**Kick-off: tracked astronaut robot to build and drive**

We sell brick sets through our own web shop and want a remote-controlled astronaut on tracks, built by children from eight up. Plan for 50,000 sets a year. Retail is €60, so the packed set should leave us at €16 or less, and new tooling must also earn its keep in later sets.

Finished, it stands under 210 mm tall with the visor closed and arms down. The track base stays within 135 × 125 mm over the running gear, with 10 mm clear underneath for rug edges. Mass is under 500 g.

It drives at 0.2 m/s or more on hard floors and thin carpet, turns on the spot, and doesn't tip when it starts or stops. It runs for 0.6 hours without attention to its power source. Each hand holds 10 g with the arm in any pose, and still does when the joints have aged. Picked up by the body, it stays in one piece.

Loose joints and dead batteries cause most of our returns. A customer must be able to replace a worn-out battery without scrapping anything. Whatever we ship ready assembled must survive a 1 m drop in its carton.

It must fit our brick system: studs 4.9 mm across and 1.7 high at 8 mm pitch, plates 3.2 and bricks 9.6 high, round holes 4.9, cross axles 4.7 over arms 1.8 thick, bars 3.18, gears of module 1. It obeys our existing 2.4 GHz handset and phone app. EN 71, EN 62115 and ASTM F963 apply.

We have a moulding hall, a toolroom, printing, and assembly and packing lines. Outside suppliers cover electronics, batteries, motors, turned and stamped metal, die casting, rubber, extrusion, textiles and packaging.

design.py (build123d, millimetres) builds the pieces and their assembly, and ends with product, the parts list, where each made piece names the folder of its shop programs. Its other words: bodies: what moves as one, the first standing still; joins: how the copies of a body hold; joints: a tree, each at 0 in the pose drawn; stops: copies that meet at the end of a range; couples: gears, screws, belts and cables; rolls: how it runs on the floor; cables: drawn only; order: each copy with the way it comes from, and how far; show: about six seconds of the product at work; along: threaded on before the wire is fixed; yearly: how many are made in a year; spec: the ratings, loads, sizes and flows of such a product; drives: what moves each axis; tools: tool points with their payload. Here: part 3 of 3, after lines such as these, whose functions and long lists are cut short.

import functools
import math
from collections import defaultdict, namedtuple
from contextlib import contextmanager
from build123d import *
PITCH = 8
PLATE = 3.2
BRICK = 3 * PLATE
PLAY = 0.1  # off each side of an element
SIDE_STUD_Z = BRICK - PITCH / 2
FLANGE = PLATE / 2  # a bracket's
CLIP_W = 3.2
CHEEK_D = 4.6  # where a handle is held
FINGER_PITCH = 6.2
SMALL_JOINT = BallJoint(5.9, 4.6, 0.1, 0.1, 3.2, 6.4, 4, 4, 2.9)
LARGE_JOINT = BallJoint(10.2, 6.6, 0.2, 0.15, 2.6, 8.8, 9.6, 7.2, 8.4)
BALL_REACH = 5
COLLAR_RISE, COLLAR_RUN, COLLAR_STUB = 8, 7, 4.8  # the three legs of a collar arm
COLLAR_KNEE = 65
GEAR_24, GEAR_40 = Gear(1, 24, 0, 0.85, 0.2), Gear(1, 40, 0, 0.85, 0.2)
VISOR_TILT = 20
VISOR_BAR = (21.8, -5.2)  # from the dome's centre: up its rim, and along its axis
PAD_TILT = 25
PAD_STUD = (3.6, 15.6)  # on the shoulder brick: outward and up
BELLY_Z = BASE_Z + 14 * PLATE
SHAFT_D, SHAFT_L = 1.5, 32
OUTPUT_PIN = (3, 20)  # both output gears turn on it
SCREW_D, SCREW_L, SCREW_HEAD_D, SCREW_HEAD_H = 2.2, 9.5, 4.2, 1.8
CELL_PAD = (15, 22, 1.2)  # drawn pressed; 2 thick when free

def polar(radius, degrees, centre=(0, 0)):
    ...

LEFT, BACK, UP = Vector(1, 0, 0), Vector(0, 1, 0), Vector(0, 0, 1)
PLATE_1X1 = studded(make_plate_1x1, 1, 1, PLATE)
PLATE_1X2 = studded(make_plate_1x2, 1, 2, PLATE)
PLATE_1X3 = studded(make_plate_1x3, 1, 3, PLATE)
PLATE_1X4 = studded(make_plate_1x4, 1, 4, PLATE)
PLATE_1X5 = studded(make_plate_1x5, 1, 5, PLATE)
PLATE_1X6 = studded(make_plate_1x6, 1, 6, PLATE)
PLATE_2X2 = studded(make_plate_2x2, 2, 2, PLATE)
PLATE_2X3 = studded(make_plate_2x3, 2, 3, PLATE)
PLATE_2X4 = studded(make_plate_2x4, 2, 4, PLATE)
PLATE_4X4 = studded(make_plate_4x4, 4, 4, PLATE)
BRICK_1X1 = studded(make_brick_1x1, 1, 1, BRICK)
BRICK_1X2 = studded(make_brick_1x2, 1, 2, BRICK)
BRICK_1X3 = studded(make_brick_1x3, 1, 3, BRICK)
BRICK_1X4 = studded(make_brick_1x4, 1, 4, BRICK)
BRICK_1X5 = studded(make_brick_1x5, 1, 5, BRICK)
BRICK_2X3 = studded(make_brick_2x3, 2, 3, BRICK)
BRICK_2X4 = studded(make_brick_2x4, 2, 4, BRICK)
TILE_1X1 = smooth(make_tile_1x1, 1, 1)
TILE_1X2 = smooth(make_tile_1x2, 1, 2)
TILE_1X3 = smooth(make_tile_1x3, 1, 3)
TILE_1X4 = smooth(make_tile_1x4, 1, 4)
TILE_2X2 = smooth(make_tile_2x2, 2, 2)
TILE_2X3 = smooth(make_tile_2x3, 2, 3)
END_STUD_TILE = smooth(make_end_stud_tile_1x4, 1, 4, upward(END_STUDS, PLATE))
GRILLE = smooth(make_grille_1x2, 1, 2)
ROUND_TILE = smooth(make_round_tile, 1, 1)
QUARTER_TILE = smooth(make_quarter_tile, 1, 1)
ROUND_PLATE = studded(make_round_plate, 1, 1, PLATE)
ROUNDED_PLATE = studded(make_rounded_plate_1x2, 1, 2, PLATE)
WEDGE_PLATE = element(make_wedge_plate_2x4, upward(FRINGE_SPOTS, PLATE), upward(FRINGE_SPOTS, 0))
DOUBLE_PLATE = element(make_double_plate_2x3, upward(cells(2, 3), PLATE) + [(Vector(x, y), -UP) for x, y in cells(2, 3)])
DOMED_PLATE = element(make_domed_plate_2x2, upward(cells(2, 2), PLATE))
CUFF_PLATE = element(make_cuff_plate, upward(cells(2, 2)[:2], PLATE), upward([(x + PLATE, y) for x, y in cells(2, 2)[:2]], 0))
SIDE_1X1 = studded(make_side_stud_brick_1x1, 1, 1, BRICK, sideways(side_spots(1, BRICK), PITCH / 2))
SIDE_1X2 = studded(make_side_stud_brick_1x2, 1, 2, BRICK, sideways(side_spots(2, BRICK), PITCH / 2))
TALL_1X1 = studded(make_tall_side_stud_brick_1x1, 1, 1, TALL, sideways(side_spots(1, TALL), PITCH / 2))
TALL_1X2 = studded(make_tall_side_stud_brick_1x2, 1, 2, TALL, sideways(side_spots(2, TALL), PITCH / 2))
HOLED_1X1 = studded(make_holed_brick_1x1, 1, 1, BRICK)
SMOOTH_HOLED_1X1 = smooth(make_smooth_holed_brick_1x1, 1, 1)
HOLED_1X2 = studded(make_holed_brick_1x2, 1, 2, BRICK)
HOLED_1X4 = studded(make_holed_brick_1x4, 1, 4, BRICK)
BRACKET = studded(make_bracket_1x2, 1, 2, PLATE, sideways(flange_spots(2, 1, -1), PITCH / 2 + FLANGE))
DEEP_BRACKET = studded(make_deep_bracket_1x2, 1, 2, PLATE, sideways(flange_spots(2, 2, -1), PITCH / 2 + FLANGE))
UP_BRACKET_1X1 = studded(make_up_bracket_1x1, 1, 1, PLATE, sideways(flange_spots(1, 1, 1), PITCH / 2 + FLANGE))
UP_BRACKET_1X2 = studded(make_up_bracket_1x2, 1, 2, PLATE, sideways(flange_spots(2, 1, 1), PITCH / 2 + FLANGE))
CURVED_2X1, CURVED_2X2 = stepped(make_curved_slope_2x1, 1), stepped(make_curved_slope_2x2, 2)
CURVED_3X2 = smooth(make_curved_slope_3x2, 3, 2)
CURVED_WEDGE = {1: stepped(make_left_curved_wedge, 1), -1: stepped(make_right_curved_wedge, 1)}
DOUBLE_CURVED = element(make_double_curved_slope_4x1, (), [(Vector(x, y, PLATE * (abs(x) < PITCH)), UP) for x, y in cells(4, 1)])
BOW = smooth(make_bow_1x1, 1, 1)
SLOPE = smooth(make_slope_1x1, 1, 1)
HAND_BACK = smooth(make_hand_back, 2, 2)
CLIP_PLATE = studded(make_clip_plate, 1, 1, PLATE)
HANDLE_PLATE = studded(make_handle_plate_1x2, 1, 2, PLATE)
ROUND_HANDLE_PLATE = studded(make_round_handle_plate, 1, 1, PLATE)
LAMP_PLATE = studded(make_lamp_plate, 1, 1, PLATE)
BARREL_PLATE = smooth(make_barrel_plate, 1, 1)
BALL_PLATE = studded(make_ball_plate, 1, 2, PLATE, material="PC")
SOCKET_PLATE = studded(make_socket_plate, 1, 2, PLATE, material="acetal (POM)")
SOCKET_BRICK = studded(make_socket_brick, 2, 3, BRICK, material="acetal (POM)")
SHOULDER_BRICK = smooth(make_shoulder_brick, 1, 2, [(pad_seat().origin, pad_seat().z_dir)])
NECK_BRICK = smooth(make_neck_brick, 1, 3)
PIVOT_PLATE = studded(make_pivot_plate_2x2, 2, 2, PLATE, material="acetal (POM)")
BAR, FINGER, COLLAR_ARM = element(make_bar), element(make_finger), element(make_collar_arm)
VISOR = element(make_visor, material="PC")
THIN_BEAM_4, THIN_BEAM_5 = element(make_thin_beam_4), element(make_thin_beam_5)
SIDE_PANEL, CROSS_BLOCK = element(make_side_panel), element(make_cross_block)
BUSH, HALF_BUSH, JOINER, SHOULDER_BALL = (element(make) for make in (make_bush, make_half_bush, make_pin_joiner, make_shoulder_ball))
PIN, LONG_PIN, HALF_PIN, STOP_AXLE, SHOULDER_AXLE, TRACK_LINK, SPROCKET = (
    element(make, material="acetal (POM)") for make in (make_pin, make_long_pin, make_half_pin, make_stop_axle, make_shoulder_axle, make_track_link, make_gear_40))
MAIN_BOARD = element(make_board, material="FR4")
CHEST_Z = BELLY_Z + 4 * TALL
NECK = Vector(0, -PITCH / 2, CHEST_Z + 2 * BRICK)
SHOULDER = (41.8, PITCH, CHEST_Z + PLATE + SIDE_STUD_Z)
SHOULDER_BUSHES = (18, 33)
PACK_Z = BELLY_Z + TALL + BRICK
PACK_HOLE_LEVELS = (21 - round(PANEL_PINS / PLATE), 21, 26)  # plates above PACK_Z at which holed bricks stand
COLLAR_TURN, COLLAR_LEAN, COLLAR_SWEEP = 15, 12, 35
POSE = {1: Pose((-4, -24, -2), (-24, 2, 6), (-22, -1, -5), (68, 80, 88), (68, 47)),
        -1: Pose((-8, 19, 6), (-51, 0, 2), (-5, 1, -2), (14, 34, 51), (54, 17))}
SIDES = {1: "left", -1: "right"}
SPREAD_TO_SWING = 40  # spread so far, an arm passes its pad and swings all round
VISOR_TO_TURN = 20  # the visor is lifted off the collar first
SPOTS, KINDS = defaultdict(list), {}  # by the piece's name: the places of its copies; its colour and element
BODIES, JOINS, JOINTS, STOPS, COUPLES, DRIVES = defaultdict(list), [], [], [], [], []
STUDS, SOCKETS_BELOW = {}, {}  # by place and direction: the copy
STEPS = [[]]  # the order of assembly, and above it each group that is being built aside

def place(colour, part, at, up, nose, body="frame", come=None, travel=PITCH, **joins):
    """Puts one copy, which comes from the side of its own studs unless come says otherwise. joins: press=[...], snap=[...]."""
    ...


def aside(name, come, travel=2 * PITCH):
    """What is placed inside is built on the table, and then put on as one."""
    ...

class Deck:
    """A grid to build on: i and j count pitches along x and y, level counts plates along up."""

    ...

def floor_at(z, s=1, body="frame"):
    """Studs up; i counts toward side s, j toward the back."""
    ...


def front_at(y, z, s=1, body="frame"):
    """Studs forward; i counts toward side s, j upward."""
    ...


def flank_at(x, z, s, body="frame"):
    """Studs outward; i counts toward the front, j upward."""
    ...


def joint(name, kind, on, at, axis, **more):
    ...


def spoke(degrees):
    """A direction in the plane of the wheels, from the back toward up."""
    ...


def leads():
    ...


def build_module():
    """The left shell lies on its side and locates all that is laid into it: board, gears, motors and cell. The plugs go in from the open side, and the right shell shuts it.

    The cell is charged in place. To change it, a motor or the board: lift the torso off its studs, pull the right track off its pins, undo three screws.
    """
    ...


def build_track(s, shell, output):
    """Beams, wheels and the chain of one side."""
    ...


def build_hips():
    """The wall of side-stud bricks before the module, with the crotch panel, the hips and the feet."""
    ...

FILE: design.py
def build_core():
    """The torso's hollow core, five studs by four, in four storeys of two pitches."""
    core = floor_at(BELLY_Z)

    def ring(level, single, double, chest=False):
        fronts = [(BRICK_1X1, -2), (double, -0.5), (single, 1), (BRICK_1X1, 2)] if chest else [(double, -1.5), (single, 0), (double, 1.5)]
        front = [core.put("White", part, i, -1.5, level, -90) for part, i in fronts]
        for s in SIDES:
            core.put("White", double, 2 * s, 0, level, 90 - 90 * s)
        return front

    core.put("White", PLATE_4X4, 0.5, 0)
    core.put("White", PLATE_1X4, -2, 0)
    core.put("White", PLATE_4X4, -0.5, 0, 1)
    core.put("White", PLATE_1X4, 2, 0, 1)
    ring(2, SIDE_1X1, SIDE_1X2)
    core.put("White", BRICK_1X5, 0, 1.5, 2, 90)
    ring(5, TALL_1X1, TALL_1X2)
    core.put("White", BRICK_1X3, 0, 1.5, 5, 90)
    for s in SIDES:
        core.put("Grey", HOLED_1X4, 2 * s, 3, 5)  # carries the backpack
    for part, level in ((BRICK_1X3, 0), (BRICK_1X3, 3), (PLATE_1X3, 6), (PLATE_1X3, 7)):  # the backpack's front wall begins on the module
        core.put("White", part, 0, 3.5, level, 90)
    for level in (8, 9):
        core.put("White", PLATE_1X5, 0, 1.5, level, 90)
    core.put("White", PLATE_4X4, 0.5, 0, 10)
    core.put("White", PLATE_1X4, -2, 0, 10)
    core.put("White", PLATE_4X4, -0.5, 0, 11)
    core.put("White", PLATE_1X4, 2, 0, 11)
    ring(12, SIDE_1X1, SIDE_1X2)
    core.put("White", BRICK_1X5, 0, 1.5, 12, 90)
    build_pack_foot()
    core.put("Black", PLATE_1X6, 0, 1, 15)  # ties the backpack to the torso
    for s in SIDES:
        core.put("White", PLATE_2X4, 1.5 * s, 0, 15)
    core.put("White", PLATE_4X4, -0.5, 0, 16)
    core.put("White", PLATE_1X4, 2, 0, 16)
    core.put("White", BRICK_1X5, 0, 1.5, 17, 90)
    return ring(17, SIDE_1X1, SIDE_1X2, chest=True)[1:3]


def build_pack_foot():
    pack = floor_at(PACK_Z)
    for s in SIDES:
        pack.put("Black", PLATE_2X3, 1.5 * s, 4.5)
    pack.put("Black", PLATE_1X3, 0, 4.5)
    for j in (3.5, 5.5):
        pack.put("Black", BRICK_1X5, 0, j, 1, 90)
    for s in SIDES:
        pack.put("Black", BRICK_1X1, 2 * s, 4.5, 1)
    for s in SIDES:
        pack.put("Black", BRICK_1X3, 2 * s, 4.5, 4)
    for j in (3.5, 5.5):
        pack.put("Black", BRICK_1X3, 0, j, 4, 90)
    for s in SIDES:
        pack.put("Black", PLATE_2X3, 1.5 * s, 4.5, 7)
    pack.put("Black", PLATE_1X2, 0, 5, 7)


def build_pack():
    """A front and a back wall, seven studs wide, between two pinned side panels."""
    pack, holed = floor_at(PACK_Z), defaultdict(list)
    low_level, high_level, top_level = PACK_HOLE_LEVELS
    for part, i in ((PLATE_2X3, -0.5), (PLATE_2X3, 1.5), (PLATE_1X3, -2)):
        pack.put("Black", part, i, 4.5, low_level + 2)
    for j in (3.5, 5.5):
        for course, colour in enumerate(("Black", "Black", "White", "White"), 1):
            pack.put(colour, BRICK_1X4, 1.5 * (-1) ** course, j, low_level + 3 * course, 90)
            pack.put(colour, BRICK_1X3, -2 * (-1) ** course, j, low_level + 3 * course, 90)
        pack.put("White", BRICK_1X5, 0, j, high_level, 90)
    for level in (low_level, high_level):
        for s in SIDES:
            holed[s] += [pack.put("White", HOLED_1X1, 3 * s, j, level, below=level == low_level) for j in (3.5, 5.5)]
    for part, i in ((PLATE_2X3, -2.5), (PLATE_1X3, -1), (PLATE_2X3, 0.5), (PLATE_2X3, 2.5)):
        pack.put("White", part, i, 4.5, 24)
    pack.put("White", BRICK_1X5, 0, 3.5, 25, 90)
    pack.put("White", BRICK_2X4, 1.5, 5, 25, 90)
    pack.put("White", BRICK_2X3, -2, 5, 25, 90)
    for s in SIDES:
        pack.put("White", PLATE_1X1, 3 * s, 3.5, 25)
        holed[s].append(pack.put("White", SMOOTH_HOLED_1X1, 3 * s, 3.5, top_level))
        pack.put("White", TILE_2X3, 1.5 * s, 4.5, 28)
        pack.put("White", TILE_1X2, 3 * s, 5, 28)
    pack.put("White", TILE_1X3, 0, 4.5, 28)
    for s in SIDES:
        out = LEFT * s
        low, high, top = (pack.point(3.5 * s, 0, level) + UP * SIDE_STUD_Z for level in PACK_HOLE_LEVELS)
        spots = [("Blue", low, 3.5), ("Black", low, 5.5), ("Blue", high, 3.5), ("Black", high, 5.5), ("Black", top, 3.5)]
        pins = [place(colour, PIN, at + BACK * j * PITCH, out, UP, snap=[brick]) for (colour, at, j), brick in zip(spots, holed[s])]
        place("White", SIDE_PANEL, (low + high) / 2 + BACK * 4.5 * PITCH + out * PLAY, out, BACK, snap=pins[:4])
        corner = top + out * PITCH / 2
        with aside(f"{SIDES[s]} strap", out):
            holder = place("White", CROSS_BLOCK, corner + BACK * 4.5 * PITCH, out, -BACK, snap=pins[4:])
            place("Blue", HALF_PIN, corner + BACK * 5.5 * PITCH + UP * PITCH / 2 - UP * PLAY, -UP, out, come=UP, snap=[holder])
            for part, j in ((THIN_BEAM_5, 2.75), (THIN_BEAM_4, 2.25)):
                place("White", part, corner + BACK * j * PITCH, -BACK, -UP, travel=2 * PITCH, press=[holder])


def build_suit(chest_bricks):
    """Belly, belt, flanks and chest panel, pressed sideways on the core."""
    belly = front_at(-2 * PITCH, BELLY_Z)
    belly.put("White", PLATE_2X4, 0.5, 2)
    belly.put("White", PLATE_1X4, -1, 2)
    for s in SIDES:
        for j in (1, 3):
            belly.put("White", CURVED_2X2, 1.5 * s, j, 0, 90 - 90 * s)
    belly.put("Blue", END_STUD_TILE, 0, 2, 1)
    belly.put("Dark grey", ROUND_HANDLE_PLATE, 0, 3.5, 2, -90)
    belly.put("Blue", PLATE_2X3, 1, 5, 0, 90)
    belly.put("Blue", PLATE_2X2, -1.5, 5)
    belly.put("Blue", PLATE_2X3, 0, 5, 1, 90)
    belly.put("Blue", TILE_1X2, 0, 5, 2)
    for s in SIDES:
        belly.put("Blue", CURVED_2X2, 1.5 * s, 5, 1, 90 - 90 * s)
        flank = flank_at(2.5 * PITCH, BELLY_Z, s)
        flank.put("Blue", PLATE_2X3, 0.5, 5, 0, 90)
        for colour, j, level in (("White", 1, 0), ("White", 3, 0), ("Blue", 5, 1), ("White", 7, 0)):
            flank.put(colour, CURVED_3X2, 0.5, j, level)

    chest = front_at(-2 * PITCH, CHEST_Z)
    with aside("chest panel", -BACK):  # four studs wide: the posts of its middle plate stand in the core's hollow studs
        chest.put("White", PLATE_1X4, 0, -0.5, 0, 90, press=chest_bricks)
        chest.put("Dark grey", PLATE_2X2, 0, -1, 1)
        chest.put("White", PLATE_1X4, 0, -1.5, 0, 90, below=True)
        for s in SIDES:
            clips = [chest.put("White", CLIP_PLATE, 1.5 * s, j, 1, 90 - 90 * s) for j in (-0.5, -1.5)]
            place("White", BAR, chest.point(2.5 * s, -1, 1.5), -BACK, LEFT, come=UP, travel=2 * PITCH, press=clips)
            chest.put("Grey", GRILLE, s, -1.5, 2, 90)
        chest.put("White", ROUND_TILE, 0.5, -0.5, 2)
        chest.put("White", TILE_1X1, 1.5, -0.5, 2)
        chest.put("White", PLATE_2X2, -1, 0, 2)
        chest.put("White", TILE_2X2, -1, 0, 3)
        chest.put("White", UP_BRACKET_1X2, 0, 0.5, 1, 90, below=True)
        chest.put("Dark grey", PLATE_1X1, -1.5, 0.5, 1, below=True)
        chest.put("White", PLATE_1X4, 0, 0.5, 0, 90, below=True)
        chest.put("Dark grey", PLATE_1X1, 1.5, 0.5, 1)
        chest.put("Grey", GRILLE, 1, 0.5, 2, 90)


def build_collar():
    seat = front_at(-2 * PITCH, CHEST_Z).point(0, 1, 1) + UP * FLANGE - BACK * PITCH / 2
    handles = {}
    for s in SIDES:
        deck = Deck(seat, LEFT * s, BACK, UP)
        handles[s] = deck, deck.put("Grey", ROUND_HANDLE_PLATE, 0.5, 0, 0, COLLAR_TURN)
    deck.put("Grey", ROUNDED_PLATE, 0, 0, 1, 90)
    for s, (deck, handle) in handles.items():
        out, back = deck.way(COLLAR_TURN), deck.way(COLLAR_TURN + 90)
        leaning = lambda degrees: Deck(seat, UP, out, back).way(COLLAR_LEAN + degrees)
        root = deck.point(0.5, 0) + UP * CHEEK_D / 2 + out * PITCH
        arm = place("Grey", COLLAR_ARM, root, back * s, leaning(0), come=leaning(0), snap=[handle])
        stub = root + leaning(0) * COLLAR_RISE + leaning(COLLAR_KNEE) * COLLAR_RUN + leaning(COLLAR_KNEE - 90) * (COLLAR_STUB - CLIP_W / 2 - PLAY)
        nose = Deck(seat, leaning(COLLAR_KNEE), back, UP).way(COLLAR_SWEEP)
        place("Grey", FINGER, stub, leaning(COLLAR_KNEE - 90), nose, come=nose, snap=[arm])


def build_yoke():
    """The top of the torso: neck post, shoulder axles and pads. Gives the neck brick and the two balls."""
    top, balls = floor_at(CHEST_Z), {}
    top.put("White", BRICK_1X3, 0, -1.5, 0, 90)
    top.put("White", BARREL_PLATE, 0, -1.5, 3, 90)
    for s, side in SIDES.items():
        out, body = LEFT * s, f"{side} swing"
        axle_at = lambda x: Vector(s * x, *SHOULDER[1:])
        top.put("White", SIDE_1X1, 2 * s, -1.5, 0, 90 - 90 * s)
        top.put("Black", PLATE_2X3, 2 * s, 1, 0, 90)
        with aside(f"{side} shoulder", UP):
            brick = top.put("White", HOLED_1X2, s, 1, 1)
            axle = place("Grey", SHOULDER_AXLE, axle_at(1.5 * PITCH), out, UP, body, snap=[brick])
            place("Yellow", HALF_BUSH, axle_at(SHOULDER_BUSHES[0]), out, UP, body, travel=5 * PITCH, press=[axle])
            place("White", SHOULDER_BRICK, top.point(3 * s, 1, 1), UP, out, come=out, travel=4 * PITCH)
            place("Yellow", HALF_BUSH, axle_at(SHOULDER_BUSHES[1]), out, UP, body, travel=3 * PITCH, press=[axle])
            balls[s] = place("Dark grey", SHOULDER_BALL, axle_at(SHOULDER[0]), out, UP, body, travel=2 * PITCH, press=[axle])
        joint(body, "hinge", "frame", axle_at(PITCH), LEFT, holds_by=[axle, brick], after={f"{side} shoulder.turn": SPREAD_TO_SWING})
        sideways_, upward_ = polar(1, 90 - PAD_TILT)
        slant, normal = out * upward_ - UP * sideways_, out * sideways_ + UP * upward_
        pad = Deck(top.point(3 * s, 1, 1) + out * PAD_STUD[0] + UP * PAD_STUD[1], slant, BACK, normal)
        with aside(f"{side} pad", normal):
            pad.put("White", PLATE_1X2, 0, -0.5)
            pad.put("White", DOUBLE_CURVED, 0, -0.5, 0, 90)
            pad.put("White", BRACKET, 0.5, -2, -1, -90, below=True)
            pad.put("White", DOUBLE_CURVED, 1, -0.5, 0, 90)
    top.put("White", TILE_2X3, 0, 1, 4, 90)  # ties the shoulders to each other
    with aside("neck post", UP):
        top.put("White", PLATE_1X5, 0, -0.5, 0, 90)
        for level in (1, 2):
            top.put("White", PLATE_1X3, 0, -0.5, level, 90)
        neck = top.put("White", NECK_BRICK, 0, -0.5, 3, 90)
    return neck, balls


def build_head(neck):
    head = floor_at(NECK.Z, body="head")
    with aside("head", UP):
        pivot = head.put("White", PIVOT_PLATE, 0, -0.5, snap=[neck])
        head.put("White", PLATE_2X4, 0, 0.5, 1, 90)
        head.put("White", PLATE_1X2, 0, 1, 0, 90, below=True)
        for s in SIDES:
            head.put("White", PLATE_1X3, 1.5 * s, 0, below=True)
            head.put("Tan", SIDE_1X2, s, -1, 1, -90)
            head.put("Black", TALL_1X2, s, -1, 4, -90)
        head.put("White", BRICK_2X4, 0, 0.5, 2, 90)
        for level in (5, 6):
            head.put("White", PLATE_2X4, 0, 0.5, level, 90)
        head.put("White", PLATE_2X2, 0, 0.5, 7)
        for s in SIDES:
            head.put("Black", DEEP_BRACKET, 1.5 * s, 0.5, 7, 90 - 90 * s)
        head.put("Black", PLATE_1X4, 0, 0, 8, 90)
        for level in (8, 9):
            head.put("White", PLATE_1X4, 0, 1, level, 90)
        # hair
        head.put("Black", PLATE_2X2, 0, -0.5, 9)
        head.put("Black", TILE_2X2, 0, -0.5, 10)
        for s in SIDES:
            for j in (-1, 0):
                head.put("Black", BOW, 1.5 * s, j, 9, 90 - 90 * s)
        # the helmet's arch, with two lamps and the visor's clips
        head.put("White", PLATE_1X6, 0, 1, 10, 90)
        head.put("White", PLATE_1X4, 0, 1, 11, 90)
        for s in SIDES:
            head.put("White", LAMP_PLATE, 2.5 * s, 1, 11, -90)
        head.put("White", PLATE_1X6, 0, 1, 12, 90)
        clips = [head.put("White", CLIP_PLATE, 0.5 * s, 1, 13, -90) for s in SIDES]
        for s in SIDES:
            head.put("White", PLATE_1X1, 1.5 * s, 1, 13)
            head.put("White", SLOPE, 2.5 * s, 1, 13, 90 - 90 * s)
        head.put("White", TILE_1X4, 0, 1, 14, 90)
        # face
        face = front_at(-1.5 * PITCH, NECK.Z + PLATE + SIDE_STUD_Z, body="head")
        face.put("Black", WEDGE_PLATE, 0, 2.5, 0, 90)
        for s in SIDES:
            face.put("Black", PLATE_1X2, 0.5 * s, 0.5)
            face.put("Black", PLATE_1X1, 1.5 * s, 1)
            face.put("Tan", ROUND_PLATE, 1.5 * s, 0)
            face.put("Tan", QUARTER_TILE, 1.5 * s, 0, 1, -90 if s > 0 else 180)
            face.put("Black", QUARTER_TILE, 0.5 * s, 3, 1, 180)
        face.put("Tan", TILE_1X2, 0, 0, 1, 90)
        face.put("Tan", END_STUD_TILE, 0, 1, 1, 90)
        face.put("Tan", TILE_1X4, 0, 2, 1, 90)
        for s in SIDES:
            face.put("Black", ROUND_TILE, 1.5 * s, 1, 2)
            cheek = flank_at(2 * PITCH + FLANGE, head.point(0, 0, 8).Z, s, "head")
            cheek.put("White", PLATE_2X2, -0.5, -1)
            cheek.put("White", CURVED_2X2, 0.5, -1)
            cheek.put("White", PLATE_1X2, -1, -1, 1)
            cheek.put("White", TILE_2X2, -0.5, 0, 2)
        hinge = head.point(0, 0, 13.5)
        rim, axis = spoke(90 - VISOR_TILT), spoke(180 - VISOR_TILT)
        visor = place("Clear", VISOR, hinge - rim * VISOR_BAR[0] - axis * VISOR_BAR[1], axis, rim, "visor", -BACK, 3 * PITCH, snap=clips)
    joint("head", "hinge", "frame", NECK, UP, holds_by=[pivot, neck], after={"visor": VISOR_TO_TURN})
    joint("visor", "hinge", "head", hinge, -LEFT, holds_by=[clips[0], visor])

def build_arm(s, ball):
    side, pose = SIDES[s], POSE[s]
    upper_turn = Rot(*pose.shoulder)
    fore_turn = upper_turn * Rot(*pose.elbow)
    hand_turn = fore_turn * Rot(*pose.wrist)
    axes = lambda turn: (-Plane(turn).z_dir, Plane(turn).y_dir, Plane(turn).x_dir * s)  # down, back, outward
    shoulder = Vector(s * SHOULDER[0], *SHOULDER[1:])

    down, back, out = axes(upper_turn)
    arm = Deck(shoulder + down * LARGE_JOINT.reach - out * BRICK / 2, down, back, out, f"{side} shoulder")
    with aside(f"{side} upper arm", down):
        socket = arm.put("White", SOCKET_BRICK, 1, 0, 0, 180, snap=[ball])
        for j in (0.5, -1.5):
            arm.put("Blue", DOUBLE_PLATE, 1.5, j, -1, 90, below=True)
        arm.put("White", BRICK_1X2, 1, -2, 0, 90)
        arm.put("White", PLATE_1X4, 2.5, -0.5)
        elbow_ball = arm.put("White", BALL_PLATE, 2.5, -1.5, 1)
        arm.put("White", PLATE_1X2, 2.5, 0.5, 1)
        arm.put("White", PLATE_1X4, 2.5, -0.5, 2)
        for j in (0.5, -1.5):
            arm.put("Blue", PLATE_2X3, 1.5, j, 3, 90)
        arm.put("White", PLATE_2X4, 2, -0.5, 4, 90)
        for part, i in ((CURVED_2X1, 0.5), (CURVED_2X2, 2), (CURVED_WEDGE[s], 3.5)):
            arm.put("White", part, i, -1.5, 4, -90)
        arm.put("White", TILE_1X4, 2, 0, 5, 90)
        for i in (0.5, 1.5, 2.5):
            arm.put("White", SLOPE, i, 1, 4, 90)
        inner = Deck(arm.point(0, 0, -1), down, back, -out, arm.body)
        inner.put("White", PLATE_2X3, 1.5, -0.5, 0, 90)
        for part, i in ((CURVED_2X2, 1), (CURVED_2X1, 2.5)):
            inner.put("White", part, i, -1.5, 0, -90)
        for j, level in ((0, 1), (1, 0)):
            inner.put("White", TILE_1X3, 1.5, j, level, 90)
    joint(arm.body, "ball", f"{side} swing", shoulder, -back * s, holds_by=[socket, ball])
    elbow = arm.point(3, -1.5, 1.5) + down * BALL_REACH

    down, back, out = axes(fore_turn)
    fore = Deck(elbow + down * SMALL_JOINT.reach + back * PLATE / 2, down, out, -back, f"{side} elbow")
    with aside(f"{side} forearm", down):
        fore.put("White", PLATE_2X2, 1, 0, -4)
        fore.put("White", DOMED_PLATE, 1, 0, -5, below=True)
        for way in (1, -1):
            fore.put("White", SIDE_1X2, 1, 0.5 * way, -3, 90 * way)
        socket = fore.put("Dark grey", SOCKET_PLATE, 0.5, 0, 0, 180, snap=[elbow_ball])
        wrist_ball = fore.put("Black", BALL_PLATE, 1.5, 0)
        for part, level in ((PLATE_2X2, 1), (PLATE_2X2, 2), (TILE_2X2, 3)):
            fore.put("White", part, 1, 0, level)
        for way in (1, -1):
            cuff = Deck(fore.point(1, way, -3) + fore.up * (SIDE_STUD_Z + PLATE), fore.up, down, out * way, fore.body)
            cuff.put("White", CUFF_PLATE, -0.5, 0, 0, 180)
            cuff.put("White", CURVED_2X2, 0.5, 0)
    joint(fore.body, "ball", arm.body, elbow, -out * s, holds_by=[socket, elbow_ball])
    wrist = fore.point(2, 0, 0.5) + down * BALL_REACH

    down, back, out = axes(hand_turn)
    hand = Deck(wrist + down * SMALL_JOINT.reach - out * 1.5 * PLATE, down, -back, out, f"{side} wrist")
    with aside(f"{side} hand", down):
        hand.put("Grey", DOMED_PLATE, 1, 0, -1)
        hand.put("Grey", PLATE_1X2, 1.5, 0)
        hand.put("Grey", PLATE_1X1, 0.5, -0.5)
        hand.put("Grey", UP_BRACKET_1X1, 0.5, 0.5, 0, 90)
        socket = hand.put("Black", SOCKET_PLATE, 0.5, 0, 1, 180, snap=[wrist_ball])
        handle = hand.put("Grey", HANDLE_PLATE, 1.5, 0, 1)
        hand.put("White", HAND_BACK, 1, 0, 2)
        joint(hand.body, "ball", fore.body, wrist, down, holds_by=[socket, wrist_ball])
        thenar = Deck(hand.point(0.5, 1) + hand.y * FLANGE + out * PITCH / 2, down, -out, hand.y, hand.body)
        thumb_handle = thenar.put("Grey", ROUND_HANDLE_PLATE, 0, 0, 0, pose.thumb[0])
        digits = [(f"finger {k + 1}", hand.point(2.5, 0, 1.5) + hand.y * (1 - k) * FINGER_PITCH, down, -out, curl, handle) for k, curl in enumerate(pose.fingers)]
        digits.append(("thumb", thenar.origin + thenar.up * CHEEK_D / 2 + thenar.way(pose.thumb[0]) * PITCH, thenar.way(pose.thumb[0]), -hand.y, pose.thumb[1], thumb_handle))
        for name, at, straight, inward, curl, holder in digits:
            nose, axis, body = Deck(at, straight, inward, UP).way(curl), straight.cross(inward), f"{side} {name}"
            digit = place("Black", FINGER, at, axis, nose, body, nose, snap=[holder])
            joint(body, "hinge", hand.body, at, axis, holds_by=[digit, holder])


shells, outputs = build_module()
for hand_side in SIDES:
    build_track(hand_side, shells[hand_side], outputs[hand_side])
chest_studs = build_core()
build_hips()
build_suit(chest_studs)
neck_brick, shoulder_balls = build_yoke()
build_pack()
with aside("collar", UP):
    build_collar()
build_head(neck_brick)
for hand_side in SIDES:
    build_arm(hand_side, shoulder_balls[hand_side])
JOINS += [[a, b, "press"] for a, b in sorted({(SOCKETS_BELOW[spot], name) for spot, name in STUDS.items() if spot in SOCKETS_BELOW})]
del STEPS[0][0]["from"], STEPS[0][0]["travel"]

COLOURS = {"White": "#f2f2f0 plastic", "Blue": "#0a54d8 plastic", "Black": "#161616 plastic", "Grey": "#a3a5a6 plastic", "Dark grey": "#64666a plastic",
           "Tan": "#dfab80 plastic", "Yellow": "#d9b514 plastic", "Clear": "clear", "": "#efeadb plastic"}
MOTOR_NAME = "small brushed DC motor 130, 3.7 V, 12000 rpm, knurled shaft, 100 nF across the brushes"
BOUGHT = {
    "Motor": {"bought": MOTOR_NAME, "material": "steel", "finish": "zinc steel", "grams": 16.6},
    "Motor shaft": {"bought": MOTOR_NAME, "material": "steel", "finish": "steel", "grams": 0.27},
    "Gear shaft": {"bought": f"hardened and ground steel shaft {SHAFT_D} x {SHAFT_L}", "material": "steel", "finish": "steel", "grams": 0.44},
    "Output pin": {"bought": f"ISO2338 {OUTPUT_PIN[0]}x{OUTPUT_PIN[1]}"},
    "Case screw": {"bought": f"TAPPING {SCREW_D}x{SCREW_L}"},
    "Cell": {"bought": "lithium polymer pouch cell 602530, 3.7 V, 400 mAh, 10 C, with protection board and 10k thermistor, three leads", "material": "foil pouch, lithium polymer", "finish": "silver foil", "grams": 10},
    "Cell pad": {"bought": "soft polyurethane foam pad {} x {} x 2, self-adhesive on one face".format(*CELL_PAD[:2]), "material": "foam", "finish": "white foam", "grams": 0.05},
    "Cell socket": {"bought": "board socket JST S3B-PH-SM4-TB, 2 A", "material": "PA6", "finish": "#e8e2d0 plastic", "grams": 0.4},
    "Cell plug": {"bought": "keyed plug JST PHR-3, 2 A", "material": "PA6", "finish": "white plastic", "grams": 0.15},
    "Lead socket": {"bought": "board socket JST S2B-PH-SM4-TB, 2 A", "material": "PA6", "finish": "#e8e2d0 plastic", "grams": 0.3},
    "Lead plug": {"bought": "keyed plug JST PHR-2, 2 A", "material": "PA6", "finish": "white plastic", "grams": 0.1},
}


def piece_entry(name):
    colour, part = KINDS[name]
    made = {"folder": part.name.replace(" ", "_"), "material": part.material, "finish": "green" if part is MAIN_BOARD else COLOURS[colour]}
    if part in (SOCKET_PLATE, SOCKET_BRICK):  # spring clips with walls of 1.6 at most; only their jaws bend
        made["flexible"] = True
    return BOUGHT.get(name, made)


SHOW_RUN = 80


def driven(distance):
    turn = -math.degrees(distance / (GEAR_24.teeth * GEAR_24.module / 2))
    return {"roll": distance, "left drive": turn, "right drive": turn}


@functools.cache
def solid_of(make):
    return make()


def copies(name):
    return [spot * solid_of(KINDS[name][1].make) for spot in SPOTS[name]]


if __name__ == "__main__":
    assembly = Compound(children=[
        *copies("White left shell"),  # White left shell
        *copies("Gear shaft"),  # Gear shaft
        *copies("Crown wheel"),  # Crown wheel
        *copies("Motor"),  # Motor
        *copies("Motor shaft"),  # Motor shaft
        *copies("Motor pinion"),  # Motor pinion
        *copies("Middle gear"),  # Middle gear
        *copies("Output gear"),  # Output gear
        *copies("Output pin"),  # Output pin
        *copies("Cell"),  # Cell
        *copies("Cell pad"),  # Cell pad
        *copies("Cell socket"),  # Cell socket
        *copies("Cell plug"),  # Cell plug
        *copies("Board"),  # Board
        *copies("Lead socket"),  # Lead socket
        *copies("Lead plug"),  # Lead plug
        *copies("White right shell"),  # White right shell
        *copies("Case screw"),  # Case screw
        *copies("Blue long pin"),  # Blue long pin
        *copies("White bent beam 3x5"),  # White bent beam 3x5
        *copies("White beam 11"),  # White beam 11
        *copies("Black pin"),  # Black pin
        *copies("White bent beam 2x4"),  # White bent beam 2x4
        *copies("White beam 3"),  # White beam 3
        *copies("Dark grey stop axle"),  # Dark grey stop axle
        *copies("Grey bush"),  # Grey bush
        *copies("Grey gear 24"),  # Grey gear 24
        *copies("White small dish"),  # White small dish
        *copies("Grey gear 40"),  # Grey gear 40
        *copies("White large dish"),  # White large dish
        *copies("Black long pin"),  # Black long pin
        *copies("Black pin joiner"),  # Black pin joiner
        *copies("Black track link"),  # Black track link
        *copies("White plate 4x4"),  # White plate 4x4
        *copies("White plate 1x4"),  # White plate 1x4
        *copies("White side stud brick 1x2"),  # White side stud brick 1x2
        *copies("White side stud brick 1x1"),  # White side stud brick 1x1
        *copies("White brick 1x5"),  # White brick 1x5
        *copies("White tall side stud brick 1x2"),  # White tall side stud brick 1x2
        *copies("White tall side stud brick 1x1"),  # White tall side stud brick 1x1
        *copies("White brick 1x3"),  # White brick 1x3
        *copies("Grey holed brick 1x4"),  # Grey holed brick 1x4
        *copies("White plate 1x3"),  # White plate 1x3
        *copies("White plate 1x5"),  # White plate 1x5
        *copies("Black plate 2x3"),  # Black plate 2x3
        *copies("Black plate 1x3"),  # Black plate 1x3
        *copies("Black brick 1x5"),  # Black brick 1x5
        *copies("Black brick 1x1"),  # Black brick 1x1
        *copies("Black brick 1x3"),  # Black brick 1x3
        *copies("Black plate 1x2"),  # Black plate 1x2
        *copies("Black plate 1x6"),  # Black plate 1x6
        *copies("White plate 2x4"),  # White plate 2x4
        *copies("White brick 1x1"),  # White brick 1x1
        *copies("White brick 2x3"),  # White brick 2x3
        *copies("White plate 2x3"),  # White plate 2x3
        *copies("White tile 1x3"),  # White tile 1x3
        *copies("White tile 2x3"),  # White tile 2x3
        *copies("White bow 1x1"),  # White bow 1x1
        *copies("White low slope 2x1"),  # White low slope 2x1
        *copies("White plate 1x2"),  # White plate 1x2
        *copies("White steep slope 2x1"),  # White steep slope 2x1
        *copies("White curved slope 2x2"),  # White curved slope 2x2
        *copies("Blue end stud tile 1x4"),  # Blue end stud tile 1x4
        *copies("Dark grey round handle plate"),  # Dark grey round handle plate
        *copies("Blue plate 2x3"),  # Blue plate 2x3
        *copies("Blue plate 2x2"),  # Blue plate 2x2
        *copies("Blue tile 1x2"),  # Blue tile 1x2
        *copies("Blue curved slope 2x2"),  # Blue curved slope 2x2
        *copies("White curved slope 3x2"),  # White curved slope 3x2
        *copies("Blue curved slope 3x2"),  # Blue curved slope 3x2
        *copies("Dark grey plate 2x2"),  # Dark grey plate 2x2
        *copies("White clip plate"),  # White clip plate
        *copies("White bar"),  # White bar
        *copies("Grey grille 1x2"),  # Grey grille 1x2
        *copies("White round tile"),  # White round tile
        *copies("White tile 1x1"),  # White tile 1x1
        *copies("White plate 2x2"),  # White plate 2x2
        *copies("White tile 2x2"),  # White tile 2x2
        *copies("White up bracket 1x2"),  # White up bracket 1x2
        *copies("Dark grey plate 1x1"),  # Dark grey plate 1x1
        *copies("White barrel plate"),  # White barrel plate
        *copies("White holed brick 1x2"),  # White holed brick 1x2
        *copies("Grey shoulder axle"),  # Grey shoulder axle
        *copies("Yellow half bush"),  # Yellow half bush
        *copies("White shoulder brick"),  # White shoulder brick
        *copies("Dark grey shoulder ball"),  # Dark grey shoulder ball
        *copies("White double curved slope 4x1"),  # White double curved slope 4x1
        *copies("White bracket 1x2"),  # White bracket 1x2
        *copies("White neck brick"),  # White neck brick
        *copies("Black brick 1x4"),  # Black brick 1x4
        *copies("White brick 1x4"),  # White brick 1x4
        *copies("White holed brick 1x1"),  # White holed brick 1x1
        *copies("White brick 2x4"),  # White brick 2x4
        *copies("White plate 1x1"),  # White plate 1x1
        *copies("White smooth holed brick 1x1"),  # White smooth holed brick 1x1
        *copies("White tile 1x2"),  # White tile 1x2
        *copies("Blue pin"),  # Blue pin
        *copies("White side panel"),  # White side panel
        *copies("White cross block"),  # White cross block
        *copies("Blue half pin"),  # Blue half pin
        *copies("White thin beam 5"),  # White thin beam 5
        *copies("White thin beam 4"),  # White thin beam 4
        *copies("Grey round handle plate"),  # Grey round handle plate
        *copies("Grey rounded plate 1x2"),  # Grey rounded plate 1x2
        *copies("Grey collar arm"),  # Grey collar arm
        *copies("Grey finger"),  # Grey finger
        *copies("White pivot plate 2x2"),  # White pivot plate 2x2
        *copies("Tan side stud brick 1x2"),  # Tan side stud brick 1x2
        *copies("Black tall side stud brick 1x2"),  # Black tall side stud brick 1x2
        *copies("Black deep bracket 1x2"),  # Black deep bracket 1x2
        *copies("Black plate 1x4"),  # Black plate 1x4
        *copies("Black plate 2x2"),  # Black plate 2x2
        *copies("Black tile 2x2"),  # Black tile 2x2
        *copies("Black bow 1x1"),  # Black bow 1x1
        *copies("White plate 1x6"),  # White plate 1x6
        *copies("White lamp plate"),  # White lamp plate
        *copies("White slope 1x1"),  # White slope 1x1
        *copies("White tile 1x4"),  # White tile 1x4
        *copies("Black wedge plate 2x4"),  # Black wedge plate 2x4
        *copies("Black plate 1x1"),  # Black plate 1x1
        *copies("Tan round plate"),  # Tan round plate
        *copies("Tan quarter tile"),  # Tan quarter tile
        *copies("Black quarter tile"),  # Black quarter tile
        *copies("Tan tile 1x2"),  # Tan tile 1x2
        *copies("Tan end stud tile 1x4"),  # Tan end stud tile 1x4
        *copies("Tan tile 1x4"),  # Tan tile 1x4
        *copies("Black round tile"),  # Black round tile
        *copies("Clear visor"),  # Clear visor
        *copies("White socket brick"),  # White socket brick
        *copies("Blue double plate 2x3"),  # Blue double plate 2x3
        *copies("White brick 1x2"),  # White brick 1x2
        *copies("White ball plate"),  # White ball plate
        *copies("White curved slope 2x1"),  # White curved slope 2x1
        *copies("White left curved wedge"),  # White left curved wedge
        *copies("White domed plate 2x2"),  # White domed plate 2x2
        *copies("Dark grey socket plate"),  # Dark grey socket plate
        *copies("Black ball plate"),  # Black ball plate
        *copies("White cuff plate"),  # White cuff plate
        *copies("Grey domed plate 2x2"),  # Grey domed plate 2x2
        *copies("Grey plate 1x2"),  # Grey plate 1x2
        *copies("Grey plate 1x1"),  # Grey plate 1x1
        *copies("Grey up bracket 1x1"),  # Grey up bracket 1x1
        *copies("Black socket plate"),  # Black socket plate
        *copies("Grey handle plate 1x2"),  # Grey handle plate 1x2
        *copies("White hand back"),  # White hand back
        *copies("Black finger"),  # Black finger
        *copies("White right curved wedge"),  # White right curved wedge
    ])

product = {
    "name": "Tracked astronaut building-block robot",
    "yearly": 50000,
    "pieces": {name: piece_entry(name) for name in KINDS},
    "bodies": BODIES,
    "joins": JOINS,
    "joints": JOINTS,
    "stops": STOPS,
    "couples": COUPLES,
    "drives": DRIVES,
    # Supply: VBAT, 3.7 V from the protected pouch cell through a resettable fuse that holds 1.1 A. Its three leads (plus, minus, thermistor) end in one keyed plug.
    # VBUS, 5 V from the USB socket, charges it at 0.27 A, only between 0 and 45 C and for 10 hours at most; a red lamp shows it.
    # The slide switch feeds +3V0 (30 mA, from a regulator) and turns on VM, the motors' rail, through a 4 A MOSFET: switched off, the drives have no supply.
    # The radio chip reads the handset or the phone and drives a dual H-bridge (1.5 A each, with dead time, brake and thermal cut-out); it does not drive while charging.
    # Each motor (0.3 A running, 0.9 A stalled) has a pair of leads with a keyed plug, a resettable fuse that holds 0.5 A, and a shunt:
    # the driver chops at 1 A, and the chip stops a motor after 1 s over 0.6 A.
    # It takes 0.3 s to full speed and as long to a stop, so that the tall body does not tip.
    "cables": leads(),
    "order": STEPS[0],
    "rolls": {"along": [0, -1, 0], "wheels": []},
    "tools": [{"on": joint["holds_by"][1], "at": joint["at"], "payload_kg": 0.01} for joint in JOINTS if joint["name"].endswith("finger 2")],
    "spec": {"grams": 400, "volts": 3.7, "run_hours": 0.6},
    "show": [
        {"move": driven(SHOW_RUN), "seconds": 1.6},
        {"move": {"visor": 80, "left shoulder.turn": SPREAD_TO_SWING, "right shoulder.turn": SPREAD_TO_SWING}, "seconds": 0.8},
        {"move": {"head": 30, "left swing": -90, "right swing": -60, "left elbow.turn": 15, "right elbow.turn": -45, "left wrist.turn": 60, "right wrist.turn": 60,
                  **{f"left finger {k}": -65 for k in (1, 2, 3)}, **{f"right finger {k}": 45 for k in (1, 2, 3)}, "left thumb": -45, "right thumb": 25}, "seconds": 1.2},
        {"move": {"head": -30, "left swing": -50, "right swing": -85, "left elbow.turn": -25, "right elbow.turn": 0}, "seconds": 0.9},
        {"move": {joint["name"] + ".turn" * (joint["type"] == "ball"): 0 for joint in JOINTS if "holds_by" in joint and joint["name"] not in ("visor", "left shoulder", "right shoulder")}, "seconds": 0.8},
        {"move": {**driven(0), "visor": 0, "left shoulder.turn": 0, "right shoulder.turn": 0}, "seconds": 1.2},
    ],
}
